Hand-over after yesterday's visit to a maker of drive components.

They want a servo electric linear cylinder, size 100, for their catalogue. Their buyers build presses and joining stations and are giving up hydraulics. Expect 400 a year, sold without motor.

**Work**
- 200 mm stroke, pressing with up to 34.3 kN and moving at up to 250 mm/s, though never both together.
- At least 20 kN without a break.
- Repeats within 0.02 mm.
- 4 million pressings of up to 30 mm at full force before overhaul.
- A slow homing run that misses its switch must do no damage.
- The machine guides the load, so there is no side force. The motor's brake holds it.

**What it meets**
- Machine plate: 75 mm hole, and four M10 screws coming from the front on an 89 mm square (ISO 15552, size 100).
- Rod thread M36 x 2, 45 mm long.
- Servo motors of 130 mm frame, up to 300 mm long, or a reducer with the same flange: 110 mm pilot, four M8 on a 145 mm circle, shaft 28 x 63 mm with an 8 mm key. The strongest gives 22.3 N m continuously and 54 N m at peak, at 3000 rpm. Its shaft allows 1.2 kN sideways at the end.
- Magnetic cylinder switches for T-slots with a 5.2 mm mouth.

**Room and surroundings**
- With the motor on and the rod in: 700 x 350 x 150 mm.
- At most 35 kg without motor, since two people lift it in.
- Indoors, with dust and oil mist. Greasing is by hand gun, from one side, with the cylinder left in the machine.

**Money**
- Works cost up to €1,900, bought parts included. Tooling up to €25,000 for the whole product.
- They are a turning and milling shop, and one fitter builds each cylinder.

## Design

## What the pressing force asks for

A screw with 10 mm lead needs 34.3 kN x 10 mm / 2π = 54.6 N m, or 61 N m at 90 % efficiency. The motor gives 22.3 N m continuously, so a reduction is needed. At 2:1 and 95 % belt efficiency the motor supplies 32 N m, below its 54 N m peak. Its continuous torque gives 34.3 x 22.3 / 32 = 23.9 kN. Speed is 3000 / 2 / 60 x 10 = 250 mm/s.

Four million pressings of 30 mm are 12 million screw turns under full force. That figure sizes the screw and its bearings.

## Motor beside the barrel, and other choices

| Chosen | Alternative | Why the alternative loses |
|---|---|---|
| Motor folded back beside the barrel | Motor in line | 561 mm to the plate, plus 63 mm of shaft and 300 mm of motor, is 924 mm; the limit is 700 |
| 10 mm lead, 2:1 belt | 5 mm lead, 1:1 belt | Same torque, but 24 million turns instead of 12 |
| 22 and 44 teeth | 22 and 66 teeth | The large pulley would be 167 mm across; the limit is 150 |
| Ball screw | Planetary roller screw | Takes too much of the €1,900 |
| Taper roller pair | Angular contact ball pair, also 35 x 80 | With about 39 kN rating, (39 / 19.6)³ gives 8 million turns |
| Housing milled from plate | Castings | Patterns would compete for the tooling money, and every seat still needs milling |

The folded motor ends 300 mm in front of the plate, well behind the machine's mounting face at 445 mm.

## Screw, bearings and belt

The ball screw is 40 x 10, rated 86.5 kN: (86.5 / 34.3)³ = 16 million turns. Two 31307 bearings stand back to back, which also suits the belt's overhung pull. One of them takes the thrust: 0.73 x 34.3 = 25 kN, and (61.6 / 25)^(10/3) is about 20 million turns, before the belt's side pull takes off a few.

The belt is 8 mm pitch and 40 mm wide. It pulls 32 N m / 28 mm = 1.14 kN. With pretension the motor shaft sees an estimated 1.4 kN. The belt runs 42 mm from the flange, where the shaft should bear about 1.5 kN. That narrow margin stays open: the motor's maker must confirm the load at 42 mm, or an outboard bearing goes in.

The motor slides 10 mm to tension the belt. Its M8 screws enter two steel bars behind the plate.

## Where the force goes

Pressing drives the screw rearward. The bearings push on their retainer, not on the block's shoulder, so the retainer's eight M6 screws carry the thrust. At 8 N m each clamps 8 / (0.2 x 6 mm) = 6.7 kN, together 53 kN against 34.3.

From the rear block the force runs through four M10 tie bolts, 8.6 kN each, or 148 MPa on 58 mm². Their tightening must still be set, so that the joints stay closed through 4 million pressings. It then crosses the barrel. At the end sockets 2,620 mm² remain, giving 13 MPa. The front tie bolts have tapped heads, so the machine's screws pull directly on them.

The rod is a tube, 49.92 x 42 mm. Its hardest-pressed place is the front face under the rod end: 34.3 kN / 289 mm² = 119 MPa, or up to 246 with the 37 kN from tightening. At the rear it bears on a 6 mm web in the piston at 89 MPa. Beside the vent, the thrust by itself takes the web's corner from 0 to an estimated 430 MPa, or ±215; 7075-T6 bears about ±160 in the long run, and less about such a mean. The web must be thicker, by an amount still to be worked out for 4 million pressings, counting in the 330 N m / (0.2 x 50 mm) = 33 kN that tightening the rod leaves on it; this lengthens the piston's nose and, by as much, the front block.

## Keeping the rod from turning

The 61 N m must be held inside, where dust cannot reach. Four acetal keys in the piston run in grooves in the barrel's diagonal corners. Each carries 61 / (4 x 0.051) = 300 N, about 3.7 MPa on its flank. Their 0.2 mm of play lets the piston turn 0.22°, which moves the rod only 0.006 mm.

## Length, stops and seals

Nut flange and piston take 91 mm. With 200 mm of stroke and 15 mm spare at each end, the buffers stand 321 mm apart in a 365 mm barrel. The buffers are polyurethane.

At home the rod shows 23 mm. A missed homing switch draws it in by the 15 mm spare and up to 7 mm of buffer. With only 15 mm showing, the wiper's lip would then run 6.5 mm onto the rod end's collar; with 23 it stays on the rod, 1.5 mm short of the collar.

A wiper and a lip seal close the rod, O-rings the barrel, and a shaft seal keeps grease off the belt. Sintered discs let the barrel breathe. A magnet ring on the piston works the switches, whose slots run along all four sides.

## What each piece is made from

| Piece | Material | Process and what it asks |
|---|---|---|
| Barrel | 6063-T6 | Extruded with slots and screw ports; bore and key grooves broached in one pull |
| Rear and front block | C45 | Turned, then milled; the bores that must align share a chucking |
| Tie bolt (8) | 42CrMo4 | Turned, socket broached |
| Bearing retainer | C45 | Turned, drilled |
| Seal spacer (2) | 42CrMo4 | Turned, hardened, ground |
| Piston | 7075-T6 | Turned, then milled |
| Guide key (4) | Acetal | Milled |
| Tip bush | Acetal | Turned, fluted |
| Rod | 42CrMo4 | Tube threaded, ground, hard chromed |
| Rod end | 42CrMo4 | Turned, flats milled |
| Stop rings (2) | TPU | Turned |
| Motor plate, belt cover | 6061-T6 | Milled; the plate's seats in one set-up |
| Motor nut bar (2) | C45 | Milled |
| End washer | C45 | Turned |

The extrusion die and the broach are the main special tools. In steel, the barrel and housing would add some 13 kg to an estimated 28 and break the 35 kg limit. The rear block stays steel: an aluminium seat of 80 mm would open 0.026 mm more than its bearings when 30 K warmer.

Screw, nut, bearings, pulleys, belt, seals, rod bush and standard fasteners are bought. The cylinder has no cables of its own. Motor and switch leads run straight to the cabinet.

## Building and greasing

1. Bolt the piston to the ball nut; fit tip bush, rod and rod end. Both rod threads are tightened together to 330 N m.
2. Pass the journal through the rear block; add bearings, retainer and lock nut.
3. Slide on the barrel, then the front block, over a sleeve that guards its lips.
4. Add motor plate, screw pulley and cover. Belt and motor pulley go in later, with the buyer's motor.

The front block passes over the rod end, so the collar is 49 mm against the bush's 50. For a belt change, the belt is hung on the motor pulley first and the screw pulley goes on last, inside the loop.

All grease points lie underneath. With the rod at home, a plugged port reaches the ball nut.

## Check against the brief

| Target | Verdict |
|---|---|
| 200 mm stroke | Met: 230 mm of travel between buffers |
| 34.3 kN | Not shown: the drive suffices, but the piston web's corner beside its vent sees an estimated 430 MPa, the rod's tightening not counted; the thicker web must be sized for both |
| 250 mm/s | Met: 250, at the motor's 3000 rpm |
| 20 kN without a break | Met: 23.9 kN; more needs a reducer |
| 0.02 mm | To be tested |
| 4 million pressings | Missed as drawn: the piston web would crack first. Under thrust alone, screw and bearings reach 16 and 20 million turns against 12; keys, seals and the tie bolts' joints are unproven |
| Missed homing switch | To be tested: each buffer should take about 100 J, and the wiper's lip stays 1.5 mm short of the collar |
| Machine plate, rod thread, motor | Met: 70 mm boss in the 75 mm hole, M10 on 89 mm, M36 x 2 on a 45 mm stud, 3 mm run-out included, 110 mm seat |
| Motor shaft load | Not shown: 1.4 kN against about 1.5, both estimates |
| Load held by the motor's brake | Not shown: it holds through the belt, and a torn belt drops the load; ask the buyer what weight hangs there and whether the screw needs its own brake |
| Switches | Slot met; signal to be tested, 11 mm from the magnet |
| 700 x 350 x 150 mm | Met without the motor's cable plugs: 636 x 315 x 132; 64 mm are left for a longer piston. Beside the motor 45 mm are left for plugs, whose size the buyer must give |
| 35 kg | Met by estimate: 28 kg |
| Dust and oil mist | To be tested |
| Greasing from one side | Met: two nipples and the nut's port, all underneath |
| €1,900 and €25,000 | Not costed; ball screw, taper bearings and milled housing serve them, but quotes and shop times are needed before release |

Weak spots to settle:
- The drive must limit torque to 32 N m, because the motor's peak would exceed the rated thrust; the buyer has yet to confirm this setting.
- The retainer stands clear of the block, so overtightened screws bend it; the fitter's instructions must demand a torque wrench.
- The buffers cannot stop a run at top speed; the switches must, and the buyer must be asked to wire them so.
- The motor plate's screw seats bridge the tie bolts' recesses on an 8.5 mm floor, whose stress is still to be worked out.

The model that follows doesn't have the thicker piston web yet, and that holds up its release. To be tested: the piston with that web, its keys and the seals to full life, and the wiper after a slow run into the rear buffer.

design.py (build123d, millimetres) builds the pieces and their assembly, and ends with product, the parts list, where each made piece names the folder of its shop programs. Its other words: bodies: what moves as one, the first standing still; joins: how the copies of a body hold; joints: a tree, each at 0 in the pose drawn; flexible: thin and springy; stops: copies that meet at the end of a range; couples: gears, screws, belts and cables; order: each copy with the way it comes from, and how far; show: about six seconds of the product at work; stands: false if it is held, hung or bolted down; mounted: what a wall, door or bench holds; hosted: borne by the machine named in part_of; part_of: the larger machine; carries: the load of its use; yearly: how many are made in a year; spec: the ratings, loads, sizes and flows of such a product; tools: tool points with their payload; unit: two parts of one bought reducer or screw. Part 1 of 2:

FILE: design.py
"""Servo electric cylinder, size 100: 200 mm stroke, up to 34.3 kN and 250 mm/s, sold bare for a parallel servo motor or reducer with a 130 mm flange.

Each piece is built about its own z axis, which lies along the rod in the product; its x points to the motor and its y up.
"""
import math

from build123d import *


# General
EDGE, FINE_EDGE = 0.5, 0.3  # broken edges
LEAD_IN = 1  # chamfer where one piece enters another
SLIP = 0.06  # play of a pilot, taken off the shaft
PRESS = 0.09  # interference of the guide keys and breathers
SQUEEZE, SEAL_PRESS, PLUG_SQUEEZE = 0.6, 0.25, 0.7  # on the diameter: a seal's lip, a shaft seal's case, the rubber plug
DRILL_POINT = 118
PITCH = {3: 0.5, 4: 0.7, 5: 0.8, 6: 1, 8: 1.25, 10: 1.5}  # coarse threads
CLEAR = {3: 3.4, 4: 4.5, 5: 5.5, 6: 6.6, 8: 9, 10: 11}  # clearance holes
CBORE = {4: 8, 5: 10, 6: 11, 10: 18}  # counterbores for cap screws
FINE = 1.5  # pitch of the fine threads
RELIEF_W, RELIEF_DEPTH = 3, 1.1  # run-out groove of a fine thread

# Travel
STROKE = 200
SPARE = 15  # from each end of the stroke to its buffer
THRUST = 34300  # N, pressing

# The buyer's drive. The seat takes the long 130 mm frame servos, 3 to 7 kW at 3000 rpm, whose 28 x 63 shaft bears 1.2 kN at its end and 1.5 kN at the belt.
# The 7 kW one gives 24 kN without a break, and full thrust for a press stroke; to carry full thrust without a break, a planetary reducer with the same flange and shaft goes between.
MOTOR_RATED = 22300  # N mm, of the 7 kW motor, whose peak is 54 N m
MOTOR_TORQUE = 32000  # N mm, where its drive limits the press stroke

# Body
BODY, BODY_R = 110, 10
REAR_L, BARREL_L, FRONT_L = 40, 365, 40
TIE_PITCH, TIE_M = 89, 10  # ISO 15552 size 100: four M10 on an 89 square
TIE_CBORE = 16.5
TIE_CBORE_L = 32
SPIGOT_D, SPIGOT_L = 106, 12  # each block's register in the barrel
ORING_ID, ORING_CORD, ORING_GROOVE_W, ORING_AT = 102, 2.5, 3.4, 4  # its groove, measured from the block's face
BREATHER_D, BREATHER_H = 10, 4
REAR_BREATHER_AT, FRONT_BREATHER_AT = 25, 8
AIR_D, AIR_L, PASSAGE_D, AIR_R = 5, 10.5, 4, 46  # passages from the breathers into the barrel
GREASE_ANGLE = 270  # all grease points lie underneath, clear of the motor
GREASE_TAP_L, GREASE_DRILL_L, GREASE_WAY_D = 7.5, 10, 3  # in the rear block

# Cone grease nipples, DIN 71412 A: one feeds the bearings, one the guide keys
GREASE_NIPPLE_D = 6  # thread, major diameter
GREASE_NIPPLE_DEEP = 5.5  # length of the thread
GREASE_NIPPLE_AF = 7  # hexagon, across flats
GREASE_NIPPLE_BODY = 3  # height of the hexagon
GREASE_NIPPLE_ANGLE = 0  # the head's lean from the thread's axis
GREASE_NIPPLE_Z = 3  # height at which the head's axis leaves the thread's
GREASE_NIPPLE_OUT = 0  # along the head's axis to its foot
GREASE_NIPPLE_HEAD = 6.5  # diameter of the head's bead, which the coupler grips

# Barrel
BORE = 100  # sized after extrusion, in one pull with the keyways
BORE_MOUTH_D, BORE_MOUTH_ANGLE = 105.4, 30  # a cone that closes the guide bands and leads the keys in
BARREL_R = 11
SLOT_PITCH, SLOT_MOUTH, SLOT_LIP, SLOT_W, SLOT_H, SLOT_R = 60, 5.2, 1.5, 6.6, 3.3, 0.5  # T-slots for standard cylinder switches
KEYWAY_W, KEYWAY_TO, KEY_ANGLES = 12, 52.5, (45, 135, 225, 315)  # grooves for the guide keys
SOCKET_L = SPIGOT_L + 0.5
TIE_CORE, TIE_TAP_L = 8.5, 30  # screw ports
PORT_D, PLUG_D, PLUG_H, PLUG_L = 10, 14, 1.5, 4.5  # port over the ball nut's nipple at home; its plug lies flush
KEY_NIPPLE_OFF = 18  # the keys' nipple stands off the middle, where the wall is thick enough for its thread

# Tie bolt: an M10 screw whose long head is tapped M10 for the mountings
TIE_HEAD_D, TIE_HEAD_L, TIE_L = 16, 30, 35
TIE_AF, TIE_SOCKET_L, TIE_MOUTH_D, TIE_MOUTH_L = 10, 5, 10.3, 6
TIE_NUT_L, TIE_DRILL_L = 20, 23

# Front block, rod bush and rod seals
BOSS_D, BOSS_L, BOSS_FILLET = 70, 25, 0.8
NOSE_ROOM_D, NOSE_ROOM_TO = 76, 16  # takes the piston's nose at full stroke, with the buffer squeezed
BUSH_D, BUSH_L, BUSH_JOINT = 55, 30, 0.5  # ISO 3547 wrapped bush, PTFE lined, which needs no grease
LAND_D, LAND_L = 51, 2.5  # between bush, seal and wiper
ROD_SEAL_D, ROD_SEAL_H, ROD_SEAL_GROOVE = 60, 7, 8
WIPER_D, WIPER_GROOVE, WIPER_H, MOUTH_D = 58, 4.5, 6, 55.5

# Stop rings: polyurethane buffers of 95 Shore A; each takes about 100 J in 5 to 7 mm, at under 45 kN
FRONT_STOP_D, FRONT_STOP_NOSE_D, FRONT_STOP_ID, FRONT_STOP_L = 96, 92, 78, 14  # foot, nose, inside, length
FRONT_RECESS_L = 9  # leaves the ring room to bulge
REAR_STOP_D, REAR_STOP_NOSE_D, REAR_STOP_ID, REAR_STOP_L = 76, 63, 48, 20  # its nose passes between the heads of the ball nut's screws
STOP_SEAT_L, BARB, BARB_L, BARB_GROOVE_W, STOP_PLAY = 5, 0.8, 2.3, 2.5, 0.1  # each snaps into an undercut recess

# Fixed bearings: two 31307, 61.6 kN each, matched back to back, so that they also take the belt's overhung pull
BEARING_ID, BEARING_D, BEARING_T, CONE_W, CUP_W = 35, 80, 22.75, 21, 15
RACE_D, RACE_ANGLE, ROLLER_ANGLE, ROLLER_AT, ROLLER_L, ROLLERS = 58.9, 28.8, 4.1, 70, 14, 15
PILOT_D, PILOT_L = 105, 6  # the rear block's register in the motor plate
BEARING_AT = -10  # back of the rear cone, from the rear block's face
BEARING_RING_D = 43  # between the cones, ground by their maker to set the preload
CUP_RING_ID, CUP_RING_L, CUP_RING_GROOVE_D, CUP_RING_WAY = 60, 4, 77, 2  # between the cups; its groove and four holes lead grease to both rows
CAGE_ROOM_D, CONE_GAP = 76, 1  # round cage and cone, inside the shoulders that clamp the cups
LIP_D, LIP_L = 56, 2  # shoulder that the shaft seal is pressed up to
SEAL_ID, SEAL_D, SEAL_W = 45, 60, 7  # the shaft seal keeps grease off the belt
GAP_SEAL_D = SEAL_ID + 0.6  # round the front spacer: spent grease leaves here, into the barrel
SPACER_L = 12
RETAINER_D, RETAINER_T, RETAINER_GAP = 104, 10.5, 0.8  # the gap lets it clamp even the narrowest cups
RETAINER_HUB_D, RETAINER_HUB_L = 72, 3.5  # round the shaft seal
RETAINER_PCD, RETAINER_SCREWS, RETAINER_M, RETAINER_SCREW_L, RETAINER_CBORE_L = 91, 8, 6, 20, 6
RETAINER_TAP_L, RETAINER_DRILL_L = 17, 20
LOCK_NUT_D, LOCK_NUT_L, LOCK_M, LOCK_SCREW_L = 52, 12, 6, 8

# Ball screw 40 x 10 with a DIN 69051 flanged nut of six loaded turns, its ends machined by its maker
SCREW_D, LEAD, SCREW_L = 40, 10, 350  # its tip stays clear of the rod end with the rear buffer squeezed home
BALL_CIRCLE, BALL_GROOVE_R = 41, 3.15  # for 6 mm balls
NUT_D, NUT_L, NUT_FLANGE_D, NUT_FLANGE_T, NUT_FLATS = 63, 90, 93, 14, 70
NUT_PCD, NUT_M, NUT_ANGLES = 78, 8, (15, 45, 135, 165, 195, 225, 315, 345)
NUT_SCREW_L, NIPPLE_M, NIPPLE_PITCH, NIPPLE_L = 30, 8, 1, 8
JOURNAL_THREAD_L = 16
DRIVE_D, DRIVE_L, END_M, END_SCREW_L, END_TAP_L = 28, 27, 6, 20, 17
KEY_B, KEY_H, KEY_L, KEY_T1, KEY_T2 = 8, 7, 25, 4, 3.3  # DIN 6885 A
TIP_D, TIP_L, TIP_M, TIP_THREAD_L = 20, 18, 16, 14
TIP_WASHER_T = 3

# Tip bush
TIP_BUSH_PLAY, TIP_BUSH_END_PLAY, FLUTES, FLUTE_D = 0.4, 0.3, 4, 8

# Piston
PISTON_D, PISTON_L, NOSE_D, NOSE_L = 99, 77, 72, 28
NUT_BORE_L, ROD_SEAT_AT, ROD_PILOT_L = 77, 83, 5  # the rod's end face bears on the web between them
ROD_PILOT_D, ROD_RELIEF_D, ROD_LOCK_AT = 50.1, 52, 93  # mouth and run-out of the rod's thread; a set screw locks it
ROD_RELIEF_W, WEB_FILLET, ROD_RELIEF_R = 4, 2, 0.8  # the run-out is rounded toward the loaded web and toward the thread
NUT_TAP_L, NUT_DRILL_L = 18, 22
BAND_ID, BAND_W, BAND_GROOVE_W, BAND_AT, BAND_PLAY = 97, 9.7, 10, (2.5, 64.5), 0.1
MAGNET_ID, MAGNET_D, MAGNET_W, MAGNET_AT = 91, 98, 5, 14  # neodymium, as the switch slots lie toward the barrel's corners
GUIDE_W, GUIDE_L, GUIDE_H, GUIDE_R = KEYWAY_W - 0.2, 42, 8, 3.2  # four acetal keys bed in and share the screw's torque
GUIDE_AT, GUIDE_FLOOR = 42, 44.2  # their pockets, from the nut's flange and from the axis
GREASE_RING_D, GREASE_RING_W, GUIDE_NOTCH_H = 95, 4, 4.5  # at home this groove lies over the barrel's nipple; it runs on through a notch under each key
VENT_D, VENT_R = 4, 29  # lets the hollow rod breathe
BYPASS_D, BYPASS_R = 6, 41.5  # air crosses the piston beside the nut's flats, so the breathers pass only what the rod displaces

# Rod and rod end
ROD_D, ROD_PLAY, ROD_SHOWING = 50, 0.08, 23  # chrome takes up half of the play; enough shows to keep the wiper off the collar with the rear buffer squeezed home
ROD_ID = 42
ROD_M, ROD_THREAD_L = 50, 18  # into the piston, with thread locker
PLUG_IN_M, PLUG_IN_L, ROD_NUT_L = 45, 20, 24  # the rod end's thread in the rod, with thread locker
COLLAR_D, COLLAR_L, FLATS, FLATS_L, FLATS_R, FLATS_TURN = 49, 23, 46, 19, 2, -10
STUD_M, STUD_PITCH, STUD_L = 36, 2, 45
STUD_RELIEF_D, STUD_RELIEF_W, STUD_CHAMFER = 33, 3, 1.5

# Transmission housing
HOUSING_L, HOUSING_H, HOUSING_NEAR, HOUSING_CORNER = 315, 132, 62, 2
PLATE_T, COVER_T = 16, 59
SEAT_AT, SEAT_D, SEAT_SLIDE = 176, 110.1, 10  # servo motor of 130 mm frame: its 110 pilot slides here, four M8 on a 145 circle
MOTOR_PCD, MOTOR_M = 145, 8
BAR_L, BAR_FROM, BAR_TO, BAR_T, BAR_R = 122, 42, 63, 8, 4  # a steel bar behind each pair of slots takes the motor's M8x40 screws; from and to its axis
BAR_M, BAR_SCREW_PITCH, BAR_SCREW_L, BAR_TAP_L, BAR_DRILL_L = 4, 64, 16, 9.5, 12  # two screws in slots keep it on the plate, eased while the belt is tightened
BAR_PLAY, BAR_ROOM_DEPTH = 0.5, 15  # its room in the cover also takes the tips of the motor's screws
PLATE_SCREW_L, PLATE_CBORE_L = 25, 7.5  # low heads leave a thick floor to bridge the rear block's counterbores
LOW_HEAD_H, LOW_HEAD_KEY, LOW_HEAD_SOCKET_L = 6, 7, 4.5  # DIN 7984 M10
COVER_M, COVER_EDGE, COVER_SCREWS_AT = 5, 7, (-30, 30, 90)
COVER_SCREW_L, COVER_CBORE_L = 65, 5
CAVITY_MOTOR_R = 45
CAVITY_SCREW_R, CAVITY_TAPER, CAVITY_DEPTH = 58.8, 9, 53  # follows the belt, inside the cover's screws
DOWEL_D, DOWEL_L, DOWEL_IN, DOWELS = 6, 16, 9, ((60, -58.5), (241, 28))
DOWEL_DRILL, DOWEL_REAM, DOWEL_HOLE_D, DOWEL_HOLE_L, DOWEL_SLOT = 5.8, 5.97, 6.1, 7.5, 2

# Belt drive 2:1, HTD 8M. Full thrust pulls 1.15 kN on a high-torque belt that is allowed 2.8 kN
BELT_PITCH, BELT_W, BELT_TEETH, BELT_AT = 8, 40, 78, -42
BELT_BACK, BELT_LAND = 1.55, 0.686  # from the pitch line
BELT_TOOTH = ((0.96, 3.17), (1.77, 2.61), (2.37, 1.56), (2.9, 0))  # half a tooth: along the belt, below the land
MOTOR_TEETH, SCREW_TEETH, PULLEY_W = 22, 44, 44
GROOVE_R, GROOVE_DEPTH, TOOTH_TIP_R = 2.75, 3.5, 0.9
RECESS_D, RECESS_L, WEB_T, HUB_D, HUB_L = 90, 15, 12, 50, 27.5  # the screw pulley is webbed; its front recess takes the lock nut
PIN_HOLE_D, PIN_HOLES = 8, ((0, 35), (0, -35))  # a pin spanner holds the screw here while its end screw is tightened
WASHER_D, WASHER_T, CSK_D = 38, 5, 13.5
MOTOR_SHAFT, MOTOR_HUB_D, MOTOR_HUB_L = 28, 43, 11  # shaft of a long 130 mm frame servo motor, key 8 wide
SET_M, SET_L, SET_AT, SET_ANGLES = 5, 6, 4.5, (90, 180)
FLANGE_D, FLANGE_T = 60, 1.5

# Worked out: places along the rod, from the motor plate's front face
AXIS_Z = HOUSING_H / 2
X_BARREL = REAR_L
X_FRONT = X_BARREL + BARREL_L
X_FACE = X_FRONT + FRONT_L
X_SEAM = X_FACE + BOSS_L + ROD_SHOWING
X_TIP = X_SEAM + COLLAR_L + STUD_L
X_BEARINGS = BEARING_AT + BEARING_T + CUP_RING_L / 2
BEARING_TO = 2 * X_BEARINGS - BEARING_AT
CUPS_AT, CUPS_TO = X_BEARINGS - CUP_RING_L / 2 - CUP_W, X_BEARINGS + CUP_RING_L / 2 + CUP_W
CONE_SETBACK = BEARING_T - CONE_W
CAGE_ROOM_L = BEARING_T - CUP_W + CONE_GAP
CAGE_ROOM_TO = CUPS_TO + CAGE_ROOM_L
X_SHOULDER = BEARING_TO + SPACER_L
X_LOCK_NUT = BEARING_AT - SPACER_L
X_PULLEY = BELT_AT + PULLEY_W / 2
X_HUB = X_PULLEY - RECESS_L
X_WASHER = X_HUB - HUB_L
REAR_SEAT_AT = REAR_L + SPIGOT_L - STOP_SEAT_L
FRONT_SEAT_AT = FRONT_RECESS_L - SPIGOT_L
X_NUT = REAR_SEAT_AT + REAR_STOP_L + SPARE
X_PISTON = X_NUT + NUT_FLANGE_T
X_ROD = X_PISTON + ROD_SEAT_AT
X_PORT = X_NUT + NUT_FLANGE_T / 2
X_KEYS = X_PISTON + GUIDE_AT
X_SCREW_TIP = X_SHOULDER + SCREW_L
ROD_L = X_SEAM - X_ROD
JOURNAL_L = X_SHOULDER - X_HUB
RETAINER_NOSE_L = PILOT_L + CUPS_AT + RETAINER_GAP
ROD_THREAD_AT = ROD_SEAT_AT + ROD_RELIEF_W
BUSH_TO = NOSE_ROOM_TO + BUSH_L
BORE_MOUTH_L = (BORE_MOUTH_D - BORE) / 2 / math.tan(math.radians(BORE_MOUTH_ANGLE))
ROD_SEAL_AT = BUSH_TO + LAND_L
WIPER_AT = ROD_SEAL_AT + ROD_SEAL_GROOVE + LAND_L

# Worked out: hole patterns
HOUSING_FAR = HOUSING_L - HOUSING_NEAR
TIES = [(i * TIE_PITCH / 2, j * TIE_PITCH / 2) for i, j in ((1, 1), (-1, 1), (-1, -1), (1, -1))]
MOTOR_HOLES = [(i * MOTOR_PCD / math.sqrt(8), j * MOTOR_PCD / math.sqrt(8)) for i, j in ((1, 1), (-1, 1), (-1, -1), (1, -1))]
MOTOR_SLOTS = [(SEAT_AT + x, y) for x, y in MOTOR_HOLES]
COVER_SCREWS = [*[(x, AXIS_Z - COVER_EDGE) for x in COVER_SCREWS_AT], (HOUSING_FAR - COVER_EDGE, 0), *[(x, COVER_EDGE - AXIS_Z) for x in COVER_SCREWS_AT[::-1]]]
BAR_SLOTS = [(i * BAR_SCREW_PITCH / 2, AXIS_Z - COVER_EDGE) for i in (1, -1)]
BAR_SCREWS = [(SEAT_AT + side * x, side * y) for side in (1, -1) for x, y in BAR_SLOTS]


def polar(r, angle):
    return r * math.cos(math.radians(angle)), r * math.sin(math.radians(angle))


NUT_HOLES = [polar(NUT_PCD / 2, a + 90) for a in NUT_ANGLES]  # the flange's own grease hole faces the port
BYPASSES = [(BYPASS_R, 0), (-BYPASS_R, 0)]
RETAINER_HOLES = [polar(RETAINER_PCD / 2, 360 * (k + 0.5) / RETAINER_SCREWS) for k in range(RETAINER_SCREWS)]


def pitch_r(teeth):
    return teeth * BELT_PITCH / (2 * math.pi)


def belt_centres():
    """The distance between the pulleys at which the belt is taut."""
    big, small, centres = pitch_r(SCREW_TEETH), pitch_r(MOTOR_TEETH), SEAT_AT
    for _ in range(8):
        lean = math.asin((big - small) / centres)
        centres = (BELT_TEETH * BELT_PITCH - big * (math.pi + 2 * lean) - small * (math.pi - 2 * lean)) / (2 * math.cos(lean))
    return centres


MOTOR_Y = belt_centres()
LOW = (Align.CENTER, Align.CENTER, Align.MIN)


# Features, used inside a BuildPart
def boss(d, z0, z1):
    with Locations((0, 0, z0)):
        Cylinder(d / 2, z1 - z0, align=LOW)


def bore(d, z0, z1):
    with Locations((0, 0, z0)):
        Cylinder(d / 2, z1 - z0, align=LOW, mode=Mode.SUBTRACT)


def half_section(*corners):
    """The sketch of a turned shape, from its corners (diameter, z)."""
    with BuildSketch(Plane.XZ) as section:
        with BuildLine():
            Polyline(*[(d / 2, z) for d, z in corners], close=True)
        make_face()
    return section.sketch


def groove(root, outside, z0, width):
    revolve(half_section((root, z0), (outside + 2, z0), (outside + 2, z0 + width), (root, z0 + width)), Axis.Z, mode=Mode.SUBTRACT)


def drilled(d, depth, core=None, core_depth=None):
    """A blind hole with the drill's point, down from each current location. With core it is tapped: d is the thread's size."""
    core, core_depth = core or d, core_depth or depth
    point = core / 2 / math.tan(math.radians(DRILL_POINT / 2))
    Cylinder(d / 2, depth, align=(Align.CENTER, Align.CENTER, Align.MAX), mode=Mode.SUBTRACT)
    with Locations(Location((0, 0, 0), (180, 0, 0))):
        Cylinder(core / 2, core_depth, align=LOW, mode=Mode.SUBTRACT)
        with Locations((0, 0, core_depth)):
            Cone(core / 2, 0, point, align=LOW, mode=Mode.SUBTRACT)


def tapped(m, depth, drill_depth):
    drilled(m, depth, m - PITCH[m], drill_depth)


def rims(part, *circles):
    """The round edges about the z axis with these (diameter, z)."""
    return [e for e in part.edges().filter_by(GeomType.CIRCLE) if any(abs(e.radius - d / 2) < 1e-4 and (e.arc_center - Vector(0, 0, z)).length < 1e-4 for d, z in circles)]


def under(points, z):
    """Locations on a face at z that looks down."""
    return [Location((x, y, z), (180, 0, 0)) for x, y in points]


def over(points, z):
    return [Location((x, y, z)) for x, y in points]


def radial(angle, r, z):
    """A location r out from the axis, with its z pointing outward and its x along the axis."""
    return Plane((*polar(r, angle), z), x_dir=(0, 0, 1), z_dir=(*polar(1, angle), 0)).location


# Barrel and end blocks
def bore_outline(stock=0.0):
    """Bore and keyways; the extrusion has stock on them."""
    with BuildSketch() as outline:
        Circle(BORE / 2 - stock)
        for angle in KEY_ANGLES[:2]:
            RectangleRounded(2 * (KEYWAY_TO - stock), KEYWAY_W - 2 * stock, SLOT_R, rotation=angle)
    return outline.sketch


def barrel_section(stock=0.0):
    with BuildSketch() as slot:
        with Locations((BODY / 2 - SLOT_LIP - SLOT_H / 2, 0)):
            RectangleRounded(SLOT_H, SLOT_W, SLOT_R)
        with Locations((BODY / 2, 0)):
            Rectangle(2 * SLOT_LIP + SLOT_H, SLOT_MOUTH)
    with BuildSketch() as section:
        RectangleRounded(BODY, BODY, BARREL_R)
        with PolarLocations(0, 4):
            with Locations((0, SLOT_PITCH / 2), (0, -SLOT_PITCH / 2)):
                add(slot.sketch, mode=Mode.SUBTRACT)
        fillet([v for v in section.vertices() if max(abs(v.X), abs(v.Y)) > BODY / 2 - 1e-4 and min(abs(v.X), abs(v.Y)) < SLOT_PITCH / 2 + SLOT_MOUTH], SLOT_R)
        add(bore_outline(stock), mode=Mode.SUBTRACT)
        with Locations(*TIES):
            Circle(TIE_CORE / 2, mode=Mode.SUBTRACT)
    return section.sketch


KEY_NIPPLE = Pos(KEY_NIPPLE_OFF, 0, 0) * radial(GREASE_ANGLE, BODY / 2, X_KEYS - X_BARREL)
KEY_NIPPLE_WALL = BODY / 2 - math.sqrt((BORE / 2) ** 2 - (KEY_NIPPLE_OFF + GREASE_NIPPLE_D / 2) ** 2)


def make_barrel():
    with BuildPart() as barrel:
        extrude(barrel_section(), BARREL_L)
        bore(SPIGOT_D, 0, SOCKET_L)
        bore(SPIGOT_D, BARREL_L - SOCKET_L, BARREL_L)
        chamfer(rims(barrel, (SPIGOT_D, 0), (SPIGOT_D, BARREL_L)), LEAD_IN)
        with Locations((0, 0, SOCKET_L), *under([(0, 0)], BARREL_L - SOCKET_L)):
            Cone(BORE_MOUTH_D / 2, BORE / 2, BORE_MOUTH_L, align=LOW, mode=Mode.SUBTRACT)
        with Locations(*under(TIES, 0), *over(TIES, BARREL_L)):
            Cylinder(TIE_M / 2, TIE_TAP_L, align=(Align.CENTER, Align.CENTER, Align.MAX), mode=Mode.SUBTRACT)
        with Locations(radial(GREASE_ANGLE, BODY / 2, X_PORT - X_BARREL)):
            CounterBoreHole(PORT_D / 2, PLUG_D / 2, PLUG_H, BODY - BORE)
        with Locations(KEY_NIPPLE):
            Hole(GREASE_NIPPLE_D / 2, KEY_NIPPLE_WALL + 1)
    return barrel.part


def make_rear_block():
    end = REAR_L + SPIGOT_L
    with BuildPart() as block:
        with BuildSketch():
            RectangleRounded(BODY, BODY, BODY_R)
        extrude(amount=REAR_L)
        boss(PILOT_D - SLIP, -PILOT_L, 0)
        boss(SPIGOT_D - SLIP, REAR_L, end)
        groove(ORING_ID, SPIGOT_D, REAR_L + ORING_AT, ORING_GROOVE_W)
        bore(GAP_SEAL_D, -PILOT_L, end)
        bore(BEARING_D, -PILOT_L, CUPS_TO)
        bore(CAGE_ROOM_D, CUPS_TO, CAGE_ROOM_TO)
        bore(REAR_STOP_D, REAR_SEAT_AT, end)
        bore(REAR_STOP_D + 2 * BARB, REAR_SEAT_AT, REAR_SEAT_AT + BARB_GROOVE_W)
        chamfer(rims(block, (PILOT_D - SLIP, -PILOT_L), (SPIGOT_D - SLIP, end)), LEAD_IN)
        chamfer(rims(block, (BEARING_D, -PILOT_L), (GAP_SEAL_D, REAR_SEAT_AT), (REAR_STOP_D, end)), EDGE)
        with Locations(*under(TIES, 0)):
            CounterBoreHole(CLEAR[TIE_M] / 2, TIE_CBORE / 2, TIE_CBORE_L, REAR_L)
        with Locations(*under(RETAINER_HOLES, -PILOT_L)):
            tapped(RETAINER_M, RETAINER_TAP_L, RETAINER_DRILL_L)
        with Locations(radial(90, BODY / 2, REAR_BREATHER_AT)):
            CounterBoreHole(AIR_D / 2, BREATHER_D / 2, BREATHER_H, BREATHER_H)
            drilled(AIR_D, AIR_L)
        with Locations((0, AIR_R, end)):
            drilled(PASSAGE_D, end - REAR_BREATHER_AT)
        with Locations(radial(GREASE_ANGLE, BODY / 2, X_BEARINGS)):
            tapped(GREASE_NIPPLE_D, GREASE_TAP_L, GREASE_DRILL_L)
            Hole(GREASE_WAY_D / 2, (BODY - BEARING_D) / 2 + 1)
    return block.part


def make_front_block():
    end = FRONT_L + BOSS_L
    with BuildPart() as block:
        with BuildSketch():
            RectangleRounded(BODY, BODY, BODY_R)
        extrude(amount=FRONT_L)
        chamfer(block.edges().group_by(Axis.Z)[-1], FINE_EDGE)
        boss(BOSS_D, FRONT_L, end)
        fillet(rims(block, (BOSS_D, FRONT_L)), BOSS_FILLET)
        boss(SPIGOT_D - SLIP, -SPIGOT_L, 0)
        groove(ORING_ID, SPIGOT_D, -ORING_AT - ORING_GROOVE_W, ORING_GROOVE_W)
        bore(LAND_D, -SPIGOT_L, end)
        bore(FRONT_STOP_D, -SPIGOT_L, FRONT_SEAT_AT)
        bore(FRONT_STOP_D + 2 * BARB, FRONT_SEAT_AT - BARB_GROOVE_W, FRONT_SEAT_AT)
        bore(NOSE_ROOM_D, -SPIGOT_L, NOSE_ROOM_TO)
        bore(BUSH_D, NOSE_ROOM_TO, BUSH_TO)
        bore(ROD_SEAL_D, ROD_SEAL_AT, ROD_SEAL_AT + ROD_SEAL_GROOVE)
        bore(WIPER_D, WIPER_AT, WIPER_AT + WIPER_GROOVE)
        bore(MOUTH_D, WIPER_AT, end)
        chamfer(rims(block, (SPIGOT_D - SLIP, -SPIGOT_L), (BUSH_D, NOSE_ROOM_TO)), LEAD_IN)
        chamfer(rims(block, (BOSS_D, end), (FRONT_STOP_D, -SPIGOT_L), (NOSE_ROOM_D, FRONT_SEAT_AT)), EDGE)
        with Locations(*over(TIES, FRONT_L)):
            CounterBoreHole(CLEAR[TIE_M] / 2, TIE_CBORE / 2, TIE_CBORE_L, FRONT_L)
        with Locations(radial(90, BODY / 2, FRONT_BREATHER_AT)):
            CounterBoreHole(AIR_D / 2, BREATHER_D / 2, BREATHER_H, (BODY - NOSE_ROOM_D) / 2 + 1)
    return block.part


def make_tie_bolt():
    with BuildPart() as bolt:
        boss(TIE_HEAD_D, 0, TIE_HEAD_L)
        boss(TIE_M, -TIE_L, 0)
        chamfer(rims(bolt, (TIE_M, -TIE_L)), LEAD_IN)
        chamfer(rims(bolt, (TIE_HEAD_D, 0), (TIE_HEAD_D, TIE_HEAD_L)), EDGE)
        with Locations((0, 0, TIE_HEAD_L)):
            tapped(TIE_M, TIE_NUT_L, TIE_DRILL_L)
        bore(TIE_MOUTH_D, TIE_HEAD_L - TIE_MOUTH_L, TIE_HEAD_L)
        with BuildSketch(Plane.XY.offset(TIE_HEAD_L)):
            RegularPolygon(TIE_AF / 2, 6, major_radius=False)
        extrude(amount=-TIE_SOCKET_L, mode=Mode.SUBTRACT)
    return bolt.part


def stop_ring(outside, nose, inside, length):
    """Its barbed foot stands on z = 0."""
    d = outside - STOP_PLAY
    with BuildPart() as ring:
        revolve(half_section((0, 0), (d - BARB, 0), (d + 2 * BARB, BARB_L - EDGE), (d + 2 * BARB, BARB_L), (d, BARB_L), (d, STOP_SEAT_L), (0, STOP_SEAT_L)), Axis.Z)
        boss(nose, STOP_SEAT_L, length)
        bore(inside, 0, length)
        chamfer(rims(ring, (nose, length)), EDGE)
    return ring.part


def make_front_stop_ring():
    return stop_ring(FRONT_STOP_D, FRONT_STOP_NOSE_D, FRONT_STOP_ID, FRONT_STOP_L)


def make_rear_stop_ring():
    return stop_ring(REAR_STOP_D, REAR_STOP_NOSE_D, REAR_STOP_ID, REAR_STOP_L)


# Fixed bearing
def make_bearing_retainer():
    face = RETAINER_NOSE_L + RETAINER_T
    end = face + RETAINER_HUB_L
    with BuildPart() as retainer:
        boss(BEARING_D - SLIP, 0, RETAINER_NOSE_L)
        boss(RETAINER_D, RETAINER_NOSE_L, face)
        boss(RETAINER_HUB_D, face, end)
        bore(LIP_D, 0, end)
        bore(CAGE_ROOM_D, 0, CAGE_ROOM_L)
        bore(SEAL_D, CAGE_ROOM_L + LIP_L, end)
        chamfer(rims(retainer, (SEAL_D, end)), LEAD_IN)
        chamfer(rims(retainer, (BEARING_D - SLIP, 0), (RETAINER_D, RETAINER_NOSE_L), (RETAINER_HUB_D, end)), EDGE)
        with Locations(*over(RETAINER_HOLES, face)):
            CounterBoreHole(CLEAR[RETAINER_M] / 2, CBORE[RETAINER_M] / 2, RETAINER_CBORE_L, RETAINER_T)
    return retainer.part


def make_seal_spacer():
    with BuildPart() as spacer:
        boss(SEAL_ID, 0, SPACER_L)
        bore(BEARING_ID + SLIP / 2, 0, SPACER_L)
        chamfer(rims(spacer, (SEAL_ID, 0), (SEAL_ID, SPACER_L)), LEAD_IN)
        chamfer(rims(spacer, (BEARING_ID + SLIP / 2, 0), (BEARING_ID + SLIP / 2, SPACER_L)), FINE_EDGE)
    return spacer.part


# Piston and rod
def guide_pocket():
    with BuildSketch() as pocket:
        RectangleRounded(GUIDE_L - PRESS, GUIDE_W - PRESS, GUIDE_R - PRESS / 2)
    return pocket.sketch


def make_piston():
    end = PISTON_L + NOSE_L
    with BuildPart() as piston:
        boss(PISTON_D, 0, PISTON_L)
        boss(NOSE_D, PISTON_L, end)
        for z in BAND_AT:
            groove(BAND_ID, PISTON_D, z, BAND_GROOVE_W)
        groove(MAGNET_ID, PISTON_D, MAGNET_AT, MAGNET_W)
        groove(GREASE_RING_D, PISTON_D, GUIDE_AT - GREASE_RING_W / 2, GREASE_RING_W)
        bore(ROD_ID, 0, end)
        bore(NUT_D, 0, NUT_BORE_L)
        bore(ROD_M, ROD_SEAT_AT, end)
        bore(ROD_PILOT_D, end - ROD_PILOT_L, end)
        bore(ROD_RELIEF_D, ROD_SEAT_AT, ROD_THREAD_AT)
        fillet(rims(piston, (ROD_RELIEF_D, ROD_SEAT_AT)), WEB_FILLET)
        fillet(rims(piston, (ROD_RELIEF_D, ROD_THREAD_AT)), ROD_RELIEF_R)
        chamfer(rims(piston, (PISTON_D, 0), (PISTON_D, PISTON_L), (NOSE_D, end), (NUT_D, 0)), LEAD_IN)
        chamfer(rims(piston, (ROD_PILOT_D, end)), EDGE)
        with Locations(*under(NUT_HOLES, 0)):
            tapped(NUT_M, NUT_TAP_L, NUT_DRILL_L)
        for angle in KEY_ANGLES:
            extrude(radial(angle, GUIDE_FLOOR, GUIDE_AT) * guide_pocket(), GUIDE_H, mode=Mode.SUBTRACT)
        with Locations(radial(KEY_ANGLES[0], NOSE_D / 2, ROD_LOCK_AT)):
            Hole(LOCK_M / 2, (NOSE_D - ROD_M) / 2 + 1)
        with Locations((0, VENT_R, end)):
            Hole(VENT_D / 2, end - NUT_BORE_L + 1)
        with Locations(*BYPASSES):
            Hole(BYPASS_D / 2)
    return piston.part


def make_guide_key():
    with BuildPart() as key:
        with BuildSketch():
            RectangleRounded(GUIDE_L, GUIDE_W, GUIDE_R)
        extrude(amount=GUIDE_H)
        chamfer(key.edges().group_by(Axis.Z)[0] + key.edges().group_by(Axis.Z)[-1], FINE_EDGE)
        Box(GREASE_RING_W, GUIDE_W, GUIDE_NOTCH_H, align=LOW, mode=Mode.SUBTRACT)
    return key.part


def make_rod():
    d = ROD_D - ROD_PLAY
    with BuildPart() as rod:
        boss(ROD_M, 0, ROD_THREAD_L)
        boss(d, ROD_THREAD_L, ROD_L)
        bore(ROD_ID, 0, ROD_L)
        bore(PLUG_IN_M, ROD_L - ROD_NUT_L, ROD_L)
        chamfer(rims(rod, (ROD_M, 0)), LEAD_IN)
        chamfer(rims(rod, (d, ROD_L)), EDGE)
        chamfer(rims(rod, (ROD_ID, 0)), FINE_EDGE)
    return rod.part


def make_rod_end():
    end = COLLAR_L + STUD_L
    with BuildPart() as rod_end:
        boss(PLUG_IN_M, -PLUG_IN_L, 0)
        boss(COLLAR_D, 0, COLLAR_L)
        boss(STUD_M, COLLAR_L, end)
        groove(PLUG_IN_M - 2 * RELIEF_DEPTH, PLUG_IN_M, -RELIEF_W, RELIEF_W)
        groove(STUD_RELIEF_D, STUD_M, COLLAR_L, STUD_RELIEF_W)
        chamfer(rims(rod_end, (STUD_M, end)), STUD_CHAMFER)
        chamfer(rims(rod_end, (PLUG_IN_M, -PLUG_IN_L)), LEAD_IN)
        chamfer(rims(rod_end, (COLLAR_D, COLLAR_L)), EDGE)
        with BuildSketch(Plane.YZ):  # spanner flats, with a round run-out
            with Locations(*[(side * (FLATS + FLATS_L) / 2, COLLAR_L) for side in (1, -1)]):
                RectangleRounded(FLATS_L, 2 * FLATS_L, FLATS_R)
        extrude(amount=COLLAR_D / 2, both=True, mode=Mode.SUBTRACT)
    return rod_end.part


def make_tip_bush():
    d, length = ROD_ID - TIP_BUSH_PLAY, TIP_L - TIP_BUSH_END_PLAY
    with BuildPart() as bush:
        boss(d, 0, length)
        bore(TIP_D + TIP_BUSH_PLAY / 2, 0, length)
        chamfer(rims(bush, (d, 0), (d, length)), LEAD_IN)
        chamfer(rims(bush, (TIP_D + TIP_BUSH_PLAY / 2, 0), (TIP_D + TIP_BUSH_PLAY / 2, length)), EDGE)
        with PolarLocations(ROD_ID / 2 + 1, FLUTES):  # air and grease pass along the flutes
            Hole(FLUTE_D / 2)
    return bush.part


# Transmission housing
def housing_outline():
    with BuildSketch() as outline:
        with Locations((HOUSING_L / 2 - HOUSING_NEAR, 0)):
            Rectangle(HOUSING_L, HOUSING_H)
        chamfer(outline.vertices(), HOUSING_CORNER)
    return outline.sketch


def make_motor_plate():
    with BuildPart() as plate:
        extrude(housing_outline(), -PLATE_T)
        bore(PILOT_D, -PLATE_T, 0)
        with BuildSketch():
            with Locations((SEAT_AT, 0)):
                SlotCenterToCenter(SEAT_SLIDE, SEAT_D)
        extrude(amount=-PLATE_T, mode=Mode.SUBTRACT)
        chamfer(plate.edges().group_by(Axis.Z)[0] + plate.edges().group_by(Axis.Z)[-1], EDGE)
        with BuildSketch():  # the motor slides to tighten the belt
            with Locations(*MOTOR_SLOTS):
                SlotCenterToCenter(SEAT_SLIDE, CLEAR[MOTOR_M])
        extrude(amount=-PLATE_T, mode=Mode.SUBTRACT)
        with Locations(*under(BAR_SCREWS, -PLATE_T)):
            tapped(BAR_M, BAR_TAP_L, BAR_DRILL_L)
        with Locations(*under(TIES, -PLATE_T)):
            CounterBoreHole(CLEAR[TIE_M] / 2, CBORE[TIE_M] / 2, PLATE_CBORE_L)
        with Locations(*COVER_SCREWS):
            Hole(COVER_M / 2)
        with Locations(*under(DOWELS, -PLATE_T)):
            drilled(DOWEL_REAM, DOWEL_IN, DOWEL_DRILL, DOWEL_IN + 1)
    return plate.part


def bar_outline(slide=0.0, play=0.0):
    """A nut bar, about the motor's axis; it stays clear of the seat wherever it slides. With slide and play: the room that it sweeps."""
    with BuildSketch() as outline:
        with Locations((0, (BAR_FROM + BAR_TO) / 2)):
            Rectangle(BAR_L + slide + 2 * play, BAR_TO - BAR_FROM + 2 * play)
        SlotCenterToCenter(2 * SEAT_SLIDE - slide, SEAT_D + 2 * (BAR_PLAY - play), mode=Mode.SUBTRACT)
        fillet([v for v in outline.vertices() if abs(v.X) > SEAT_SLIDE + 1], BAR_R + play)
    return outline.sketch


def make_motor_nut_bar():
    with BuildPart() as bar:
        extrude(bar_outline(), BAR_T, dir=(0, 0, -1))
        with Locations(*MOTOR_HOLES[:2]):
            Hole(MOTOR_M / 2)
        with BuildSketch():
            with Locations(*BAR_SLOTS):
                SlotCenterToCenter(SEAT_SLIDE, CLEAR[BAR_M])
        extrude(amount=-BAR_T, mode=Mode.SUBTRACT)
    return bar.part


def bar_rooms():
    with BuildSketch() as rooms:
        with Locations((SEAT_AT, 0)):
            with PolarLocations(0, 2):
                add(bar_outline(SEAT_SLIDE, BAR_PLAY))
    return rooms.sketch


def cavity_outline():
    x, y = polar(CAVITY_SCREW_R, 90 - CAVITY_TAPER)
    r, far = CAVITY_MOTOR_R, SEAT_AT + SEAT_SLIDE / 2
    waist = x + (y - r) / math.tan(math.radians(CAVITY_TAPER))
    with BuildSketch() as outline:
        with BuildLine():
            Polyline((x, y), (waist, r), (far, r))
            ThreePointArc((far, r), (far + r, 0), (far, -r))
            Polyline((far, -r), (waist, -r), (x, -y))
            ThreePointArc((x, -y), (-CAVITY_SCREW_R, 0), (x, y))
        make_face()
    return outline.sketch


DOWEL_LINE = math.degrees(math.atan2(DOWELS[1][1] - DOWELS[0][1], DOWELS[1][0] - DOWELS[0][0]))


def make_belt_cover():
    with BuildPart() as cover:
        extrude(housing_outline(), -COVER_T)
        extrude(cavity_outline(), CAVITY_DEPTH, dir=(0, 0, -1), mode=Mode.SUBTRACT)
        chamfer(cover.edges().group_by(Axis.Z)[0] + cover.edges().group_by(Axis.Z)[-1], EDGE)
        extrude(bar_rooms(), BAR_ROOM_DEPTH, dir=(0, 0, -1), mode=Mode.SUBTRACT)
        with Locations(*under(COVER_SCREWS, -COVER_T)):
            CounterBoreHole(CLEAR[COVER_M] / 2, CBORE[COVER_M] / 2, COVER_CBORE_L)
        with BuildSketch():  # one dowel places the cover, the other only clocks it
            with Locations(DOWELS[0]):
                Circle(DOWEL_HOLE_D / 2)
            with Locations(DOWELS[1]):
                SlotCenterToCenter(DOWEL_SLOT, DOWEL_HOLE_D, rotation=DOWEL_LINE)
        extrude(amount=-DOWEL_HOLE_L, mode=Mode.SUBTRACT)
    return cover.part


def make_end_washer():
    with BuildPart() as washer:
        boss(WASHER_D, 0, WASHER_T)
        chamfer(rims(washer, (WASHER_D, 0), (WASHER_D, WASHER_T)), EDGE)
        with Locations((0, 0, WASHER_T)):
            CounterSinkHole(CLEAR[END_M] / 2, CSK_D / 2, counter_sink_angle=90)
    return washer.part


# Bought units
KEY_AT = -JOURNAL_L - DRIVE_L / 2


def ball_groove():
    """One turn of the groove that the balls run in."""
    with BuildPart() as turn:
        with BuildSketch(Plane.XZ):
            with Locations((BALL_CIRCLE / 2, 0)):
                Circle(BALL_GROOVE_R)
        with BuildLine():
            Helix(LEAD, LEAD, BALL_CIRCLE / 2)
        sweep(is_frenet=True)
    return turn.part


def make_ball_screw():
    """Its shoulder lies on z = 0, the journals below, the ball thread above."""
    tip, tail = SCREW_L + TIP_L + TIP_THREAD_L, -JOURNAL_L - DRIVE_L
    with BuildPart() as screw:
        boss(SCREW_D, 0, SCREW_L)
        boss(BEARING_ID, -JOURNAL_L, 0)
        boss(DRIVE_D - SLIP / 3, tail, -JOURNAL_L)
        boss(TIP_D, SCREW_L, SCREW_L + TIP_L)
        boss(TIP_M, SCREW_L + TIP_L, tip)
        chamfer(rims(screw, (SCREW_D, SCREW_L), (TIP_M, tip), (BEARING_ID, -JOURNAL_L)), LEAD_IN)
        chamfer(rims(screw, (DRIVE_D - SLIP / 3, tail)), EDGE)
        chamfer(rims(screw, (SCREW_D, 0)), FINE_EDGE)
        with Locations(*[(0, 0, k * LEAD) for k in range(1, SCREW_L // LEAD + 2)]):
            add(ball_groove(), mode=Mode.SUBTRACT)
        with BuildSketch(Plane(radial(0, DRIVE_D / 2 - KEY_T1, KEY_AT))):
            SlotOverall(KEY_L, KEY_B)
        extrude(amount=KEY_H, mode=Mode.SUBTRACT)
        with Locations(*under([(0, 0)], tail)):
            tapped(END_M, END_TAP_L, END_SCREW_L)
    return screw.part


def make_ball_nut():
    with BuildPart() as nut:
        boss(NUT_FLANGE_D, 0, NUT_FLANGE_T)
        Box(NUT_FLATS, NUT_FLANGE_D, NUT_FLANGE_T, align=LOW, mode=Mode.INTERSECT)
        with Locations(*NUT_HOLES):
            Hole(CLEAR[NUT_M] / 2)
        boss(NUT_D - SLIP / 2, NUT_FLANGE_T, NUT_L)
        chamfer(rims(nut, (NUT_D - SLIP / 2, NUT_L)), LEAD_IN)
        bore(SCREW_D + 0.4, 0, NUT_L)
        bore((SCREW_D + NUT_D) / 2, 0, 1)  # seats of its wipers
        bore((SCREW_D + NUT_D) / 2, NUT_L - 1, NUT_L)
        with Locations(radial(GREASE_ANGLE, NUT_FLANGE_D / 2, NUT_FLANGE_T / 2)):
            CounterBoreHole(1.5, NIPPLE_M / 2, NIPPLE_L, NUT_FLATS / 2)
    return nut.part


RACE_SLOPE = math.tan(math.radians(RACE_ANGLE))


def make_bearing_cup():
    """Its back lies on z = 0."""
    with BuildPart() as cup:
        revolve(half_section((RACE_D + 0.1, 0), (BEARING_D, 0), (BEARING_D, CUP_W), (RACE_D + 0.1 + 2 * CUP_W * RACE_SLOPE, CUP_W)), Axis.Z)
        fillet(rims(cup, (BEARING_D, 0)), 1.5)
    return cup.part


def make_bearing_cone():
    """Its back lies on z = BEARING_T."""
    apex, lean = -RACE_D / 2 / RACE_SLOPE, RACE_ANGLE - ROLLER_ANGLE
    near, far = ROLLER_AT - ROLLER_L / 2, ROLLER_AT + ROLLER_L / 2

    def on_cone(angle, distance, out=0.0):
        z, r = polar(distance, angle)
        return 2 * (r + out), apex + z

    small, large = on_cone(lean - ROLLER_ANGLE, near, 0.3), on_cone(lean - ROLLER_ANGLE, far + 0.5, 0.3)
    rib = on_cone(lean - 1, far + 0.5)
    with BuildPart() as cone:
        revolve(half_section((BEARING_ID, CONE_SETBACK), (small[0] + 1, CONE_SETBACK), small, large, rib, (rib[0], BEARING_T), (BEARING_ID, BEARING_T)), Axis.Z)
        revolve(half_section(on_cone(lean, near - 1, 1), on_cone(lean, near - 1, 2), on_cone(lean, far + 1, 2), on_cone(lean, far + 1, 1)), Axis.Z)
        with Locations(*[Rot(0, 0, 360 * (k + 0.5) / ROLLERS) * Pos(0, 0, apex) * Rot(0, lean, 0) * Pos(0, 0, ROLLER_AT) for k in range(ROLLERS)]):
            Cone(near * math.tan(math.radians(ROLLER_ANGLE)), far * math.tan(math.radians(ROLLER_ANGLE)), ROLLER_L)
        chamfer(rims(cone, (BEARING_ID, CONE_SETBACK), (BEARING_ID, BEARING_T)), LEAD_IN)
    return cone.part


def plain_ring(inside, outside, length):
    with BuildPart() as ring:
        boss(outside, 0, length)
        bore(inside, 0, length)
    return ring.part


def make_bearing_ring():
    d, length = BEARING_ID + 0.1, 2 * CONE_SETBACK + CUP_RING_L
    with BuildPart() as ring:
        add(plain_ring(d, BEARING_RING_D, length))
        chamfer(rims(ring, (d, 0), (d, length)), EDGE)
    return ring.part


def make_bearing_grease_ring():
    d = BEARING_D - 0.1
    with BuildPart() as ring:
        add(plain_ring(CUP_RING_ID, d, CUP_RING_L))
        chamfer(rims(ring, (d, 0), (d, CUP_RING_L)), FINE_EDGE)
        groove(CUP_RING_GROOVE_D, d, (CUP_RING_L - CUP_RING_WAY) / 2, CUP_RING_WAY)
        with Locations(*[radial(90 * k, 0, CUP_RING_L / 2) for k in range(4)]):
            Cylinder(0.4 * CUP_RING_WAY, d / 2, align=LOW, mode=Mode.SUBTRACT)
    return ring.part


def make_rod_bush():
    with BuildPart() as bush:
        add(plain_ring(ROD_D, BUSH_D, BUSH_L))
        chamfer(bush.edges().filter_by(GeomType.CIRCLE), EDGE)
        with Locations((BUSH_D / 2, 0)):  # its joint lies at the side, out of the load
            Box(BUSH_D - ROD_D + 2, BUSH_JOINT, BUSH_L, align=LOW, mode=Mode.SUBTRACT)
    return bush.part


def make_shaft_seal():
    """Its closed side lies on z = 0, its lip faces the grease."""
    d, w = SEAL_ID, SEAL_W
    with BuildPart() as seal:
        revolve(half_section((SEAL_D - 1, 0), (SEAL_D + SEAL_PRESS, 0.7), (SEAL_D + SEAL_PRESS, w - 0.5), (SEAL_D - 0.5, w), (SEAL_D - 3.5, w), (SEAL_D - 3.5, 2), (d + 4.5, 2), (d + 4, 3.5), (d + 5.5, 5), (d + 3.2, w - 0.4), (d - SQUEEZE, 5), (d + 2.8, 2), (d + 3, 0)), Axis.Z)
    return seal.part


def make_rod_seal():
    """Its heel lies on z = 0."""
    d, h, mid = ROD_D - ROD_PLAY, ROD_SEAL_H, (ROD_D + ROD_SEAL_D) / 2
    with BuildPart() as seal:
        revolve(half_section((d + 0.5, 0), (ROD_SEAL_D - 0.3, 0), (ROD_SEAL_D - 0.5, 3), (ROD_SEAL_D + SQUEEZE, h - 1.2), (ROD_SEAL_D - 1.2, h), (mid + 2, h), (mid, 4), (mid - 2, h), (d + 1.2, h), (d - SQUEEZE, h - 1.2), (d + 0.5, 3)), Axis.Z)
    return seal.part


def make_wiper():
    d = ROD_D - ROD_PLAY
    with BuildPart() as wiper:
        revolve(half_section((d + 1.5, 0), (WIPER_D, 0), (WIPER_D, WIPER_GROOVE), (MOUTH_D - 1, WIPER_GROOVE), (d + 1.2, WIPER_H - 0.5), (d - SQUEEZE, WIPER_H - 0.5), (d + 1.5, 3)), Axis.Z)
    return wiper.part


def make_o_ring():
    with BuildPart() as ring:
        Torus((ORING_ID + ORING_CORD) / 2, ORING_CORD / 2)
    return ring.part


def make_guide_band():
    with BuildPart() as band:
        add(plain_ring(BAND_ID, BORE - BAND_PLAY, BAND_W))
        with Locations(radial(90, BORE / 2, BAND_W / 2)):  # scarf joint
            Box(3 * BAND_W, 2, BORE - BAND_ID + 2, rotation=(0, 0, 30), mode=Mode.SUBTRACT)
    return band.part


def make_magnet_ring():
    return plain_ring(MAGNET_ID, MAGNET_D, MAGNET_W - 0.2)


def make_breather():
    with BuildPart() as disc:
        boss(BREATHER_D + PRESS, -BREATHER_H, 0)
        chamfer(disc.edges().sort_by(Axis.Z)[0], EDGE)
    return disc.part


def make_lock_nut():
    with BuildPart() as nut:
        add(plain_ring(BEARING_ID, LOCK_NUT_D, LOCK_NUT_L))
        chamfer(rims(nut, (LOCK_NUT_D, 0), (LOCK_NUT_D, LOCK_NUT_L)), LEAD_IN)
        with PolarLocations(LOCK_NUT_D / 2, 4, 45):  # slots for a hook spanner
            Box(4, 5, LOCK_NUT_L, align=LOW, mode=Mode.SUBTRACT)
        with Locations(radial(90, 0, LOCK_NUT_L / 2)):
            Cylinder(LOCK_M / 2, LOCK_NUT_D, align=LOW, mode=Mode.SUBTRACT)
    return nut.part


def make_parallel_key():
    with BuildPart() as key:
        with BuildSketch():
            SlotOverall(KEY_L, KEY_B)
        extrude(amount=KEY_H)
        chamfer(key.edges().group_by(Axis.Z)[0] + key.edges().group_by(Axis.Z)[-1], 0.3)
    return key.part

def groove_centres(teeth):
    """For the groove on the x axis: the pulley's outside radius, the radius to the groove's centre, and the centre of the tip round on its +y side."""
    outside = pitch_r(teeth) - BELT_LAND
    root, tip = outside - GROOVE_DEPTH + GROOVE_R, outside - TOOTH_TIP_R
    angle = math.degrees(math.acos((root**2 + tip**2 - (GROOVE_R + TOOTH_TIP_R) ** 2) / (2 * root * tip)))
    return outside, root, Vector(*polar(tip, angle))


def pulley_grooves(teeth):
    outside, root, tip = groove_centres(teeth)
    crest = tip.normalized() * outside
    flank = tip + (Vector(root, 0) - tip).normalized() * TOOTH_TIP_R
    with BuildSketch() as one:
        with BuildLine():
            ThreePointArc(flank, (root - GROOVE_R, 0), (flank.X, -flank.Y))
            RadiusArc(flank, crest, -TOOTH_TIP_R)
            RadiusArc((flank.X, -flank.Y), (crest.X, -crest.Y), TOOTH_TIP_R)
            Polyline(crest, (outside + 1, crest.Y), (outside + 1, -crest.Y), (crest.X, -crest.Y))
        make_face()
    with BuildSketch() as grooves:
        with PolarLocations(0, teeth):
            add(one.sketch)
    return grooves.sketch


def keyway(shaft, z0, z1):
    with Locations((0, 0, z0)):
        Box(shaft / 2 + KEY_T2, KEY_B, z1 - z0, align=(Align.MIN, Align.CENTER, Align.MIN), mode=Mode.SUBTRACT)


def make_screw_pulley():
    end = RECESS_L + HUB_L
    with BuildPart() as pulley:
        boss(2 * groove_centres(SCREW_TEETH)[0], 0, PULLEY_W)
        bore(RECESS_D, 0, RECESS_L)
        bore(RECESS_D, RECESS_L + WEB_T, PULLEY_W)
        boss(HUB_D, RECESS_L, end)
        bore(DRIVE_D, 0, end)
        chamfer(rims(pulley, (RECESS_D, 0), (RECESS_D, PULLEY_W), (DRIVE_D, RECESS_L), (DRIVE_D, end), (HUB_D, end)), EDGE)
        keyway(DRIVE_D, 0, end)
        with Locations(*PIN_HOLES):
            Hole(PIN_HOLE_D / 2)
        extrude(pulley_grooves(SCREW_TEETH), PULLEY_W, dir=(0, 0, 1), mode=Mode.SUBTRACT)
    return pulley.part


def make_motor_pulley():
    end = PULLEY_W + FLANGE_T
    with BuildPart() as pulley:
        boss(2 * groove_centres(MOTOR_TEETH)[0], 0, PULLEY_W)
        extrude(pulley_grooves(MOTOR_TEETH), PULLEY_W, dir=(0, 0, 1), mode=Mode.SUBTRACT)
        boss(MOTOR_HUB_D, -MOTOR_HUB_L, 0)
        boss(FLANGE_D, -FLANGE_T, 0)
        boss(FLANGE_D, PULLEY_W, end)
        bore(MOTOR_SHAFT, -MOTOR_HUB_L, end)
        chamfer(rims(pulley, (MOTOR_HUB_D, -MOTOR_HUB_L), (MOTOR_SHAFT, -MOTOR_HUB_L), (MOTOR_SHAFT, end)), EDGE)
        keyway(MOTOR_SHAFT, -MOTOR_HUB_L, end)
        with Locations(*[radial(a, 0, SET_AT - MOTOR_HUB_L) for a in SET_ANGLES]):
            Cylinder(SET_M / 2, MOTOR_HUB_D, align=LOW, mode=Mode.SUBTRACT)
    return pulley.part


def make_belt():
    """The screw pulley turns about z, the motor pulley at x = MOTOR_Y; a tooth lies on the x axis at each end."""
    big, small = pitch_r(SCREW_TEETH), pitch_r(MOTOR_TEETH)
    lean = math.asin((big - small) / MOTOR_Y)
    wrap, run, half = big * (math.pi / 2 + lean), MOTOR_Y * math.cos(lean), BELT_TEETH * BELT_PITCH / 2

    def point(s, out):
        """s along the pitch line from the screw pulley's end, out from it."""
        s = (s + half) % (2 * half) - half
        side, s = math.copysign(1, s), abs(s)
        if s < wrap:
            return -(big + out) * math.cos(s / big), side * (big + out) * math.sin(s / big)
        if s < wrap + run:
            return (big + out) * math.sin(lean) + (s - wrap) * math.cos(lean), side * ((big + out) * math.cos(lean) - (s - wrap) * math.sin(lean))
        return MOTOR_Y + (small + out) * math.cos((half - s) / small), side * (small + out) * math.sin((half - s) / small)

    tooth = [*[(-u, h) for u, h in BELT_TOOTH[::-1]], *BELT_TOOTH]
    with BuildPart() as belt:
        with BuildSketch():
            with BuildLine():
                for side in (1, -1):
                    Line(point(side * wrap, BELT_BACK), point(side * (wrap + run), BELT_BACK))
                ThreePointArc(*[point(s, BELT_BACK) for s in (-wrap, 0, wrap)])
                ThreePointArc(*[point(s, BELT_BACK) for s in (wrap + run, half, -wrap - run)])
            make_face()
            with BuildLine():
                Polyline(*[point(k * BELT_PITCH + u, -BELT_LAND - h) for k in range(BELT_TEETH) for u, h in tooth], close=True)
            make_face(mode=Mode.SUBTRACT)
        extrude(amount=BELT_W / 2, both=True)
    return belt.part


def hexagon(flats, z, depth, mode):
    with BuildSketch(Plane.XY.offset(z)) as outline:
        RegularPolygon(flats / 2, 6, major_radius=False)
    extrude(outline.sketch, depth, mode=mode)


def make_grease_nipple():
    with BuildPart() as nipple:
        boss(NIPPLE_M, -NIPPLE_L, 0)
        revolve(half_section((0, 0), (6, 0), (2, -2), (0, -2)), Axis.Z, mode=Mode.SUBTRACT)  # funnel for a pointed nozzle
        Box(NIPPLE_M, 1.2, 2, mode=Mode.SUBTRACT)  # screwdriver slot
    return nipple.part


def make_grease_nipple_nipple():
    lean = math.radians(GREASE_NIPPLE_ANGLE)
    along = (math.sin(lean), 0, math.cos(lean))
    with BuildPart() as nipple:
        Cylinder(GREASE_NIPPLE_D / 2, GREASE_NIPPLE_DEEP, align=(Align.CENTER, Align.CENTER, Align.MAX))
        chamfer(nipple.edges().group_by(Axis.Z)[0], 0.6)
        with BuildSketch():
            RegularPolygon(GREASE_NIPPLE_AF / 2, 6, major_radius=False, rotation=30)  # a flat faces +x
        extrude(amount=GREASE_NIPPLE_BODY)
        with BuildSketch(Plane(origin=(0, 0, GREASE_NIPPLE_Z), x_dir=(along[2], 0, -along[0]), z_dir=(0, -1, 0))):  # half the head
            f = GREASE_NIPPLE_OUT
            Polygon((0, 0), (3, 0), (3, f), (2.45, f + 1.4), (2.45, f + 2.8), (GREASE_NIPPLE_HEAD / 2, f + 3.8), (GREASE_NIPPLE_HEAD / 2, f + 4.9), (1.6, f + 7.5), (0, f + 7.5), align=None)
        revolve(axis=Axis((0, 0, GREASE_NIPPLE_Z), along))
        with Locations(Plane(origin=(0, 0, GREASE_NIPPLE_Z), x_dir=(along[2], 0, -along[0]), z_dir=along).offset(GREASE_NIPPLE_OUT + 7.5)):
            Cylinder(1, 1, mode=Mode.SUBTRACT)
            with Locations((0, 0, -0.9)):
                Sphere(0.9)  # the ball that closes it
        with Locations((0, 0, -GREASE_NIPPLE_DEEP)):
            Cylinder(1.25, GREASE_NIPPLE_DEEP + GREASE_NIPPLE_Z, align=(Align.CENTER, Align.CENTER, Align.MIN), mode=Mode.SUBTRACT)
    return nipple.part


def make_port_plug():
    with BuildPart() as plug:
        boss(PORT_D + PLUG_SQUEEZE, -PLUG_L, -PLUG_H)
        boss(PLUG_D - 1, -PLUG_H, 0)  # a blade gets under its rim
        bore(PORT_D / 2, -PLUG_L, -PLUG_H)
        chamfer(rims(plug, (PORT_D + PLUG_SQUEEZE, -PLUG_L)), EDGE)
    return plug.part


# Standard fasteners
CAP_HEAD = {4: (7, 3), 5: (8.5, 4), 6: (10, 5), 8: (13, 6), 10: (16, 8)}  # ISO 4762: head, key


def cap_screw(m, length):
    head, key = CAP_HEAD[m]
    with BuildPart() as screw:
        boss(head, 0, m)
        boss(m, -length, 0)
        chamfer(rims(screw, (head, m), (m, -length)), m / 10)
        hexagon(key, m, -0.55 * m, Mode.SUBTRACT)
    return screw.part


def make_plate_screw():
    head = CAP_HEAD[TIE_M][0]
    with BuildPart() as screw:
        boss(head, 0, LOW_HEAD_H)
        boss(TIE_M, -PLATE_SCREW_L, 0)
        chamfer(rims(screw, (head, LOW_HEAD_H), (TIE_M, -PLATE_SCREW_L)), LEAD_IN)
        hexagon(LOW_HEAD_KEY, LOW_HEAD_H, -LOW_HEAD_SOCKET_L, Mode.SUBTRACT)
    return screw.part


def set_screw(m, length):
    with BuildPart() as screw:
        boss(m, -length, 0)
        chamfer(rims(screw, (m, -length)), m / 10)
        hexagon(m / 2, 0, -length / 2, Mode.SUBTRACT)
    return screw.part
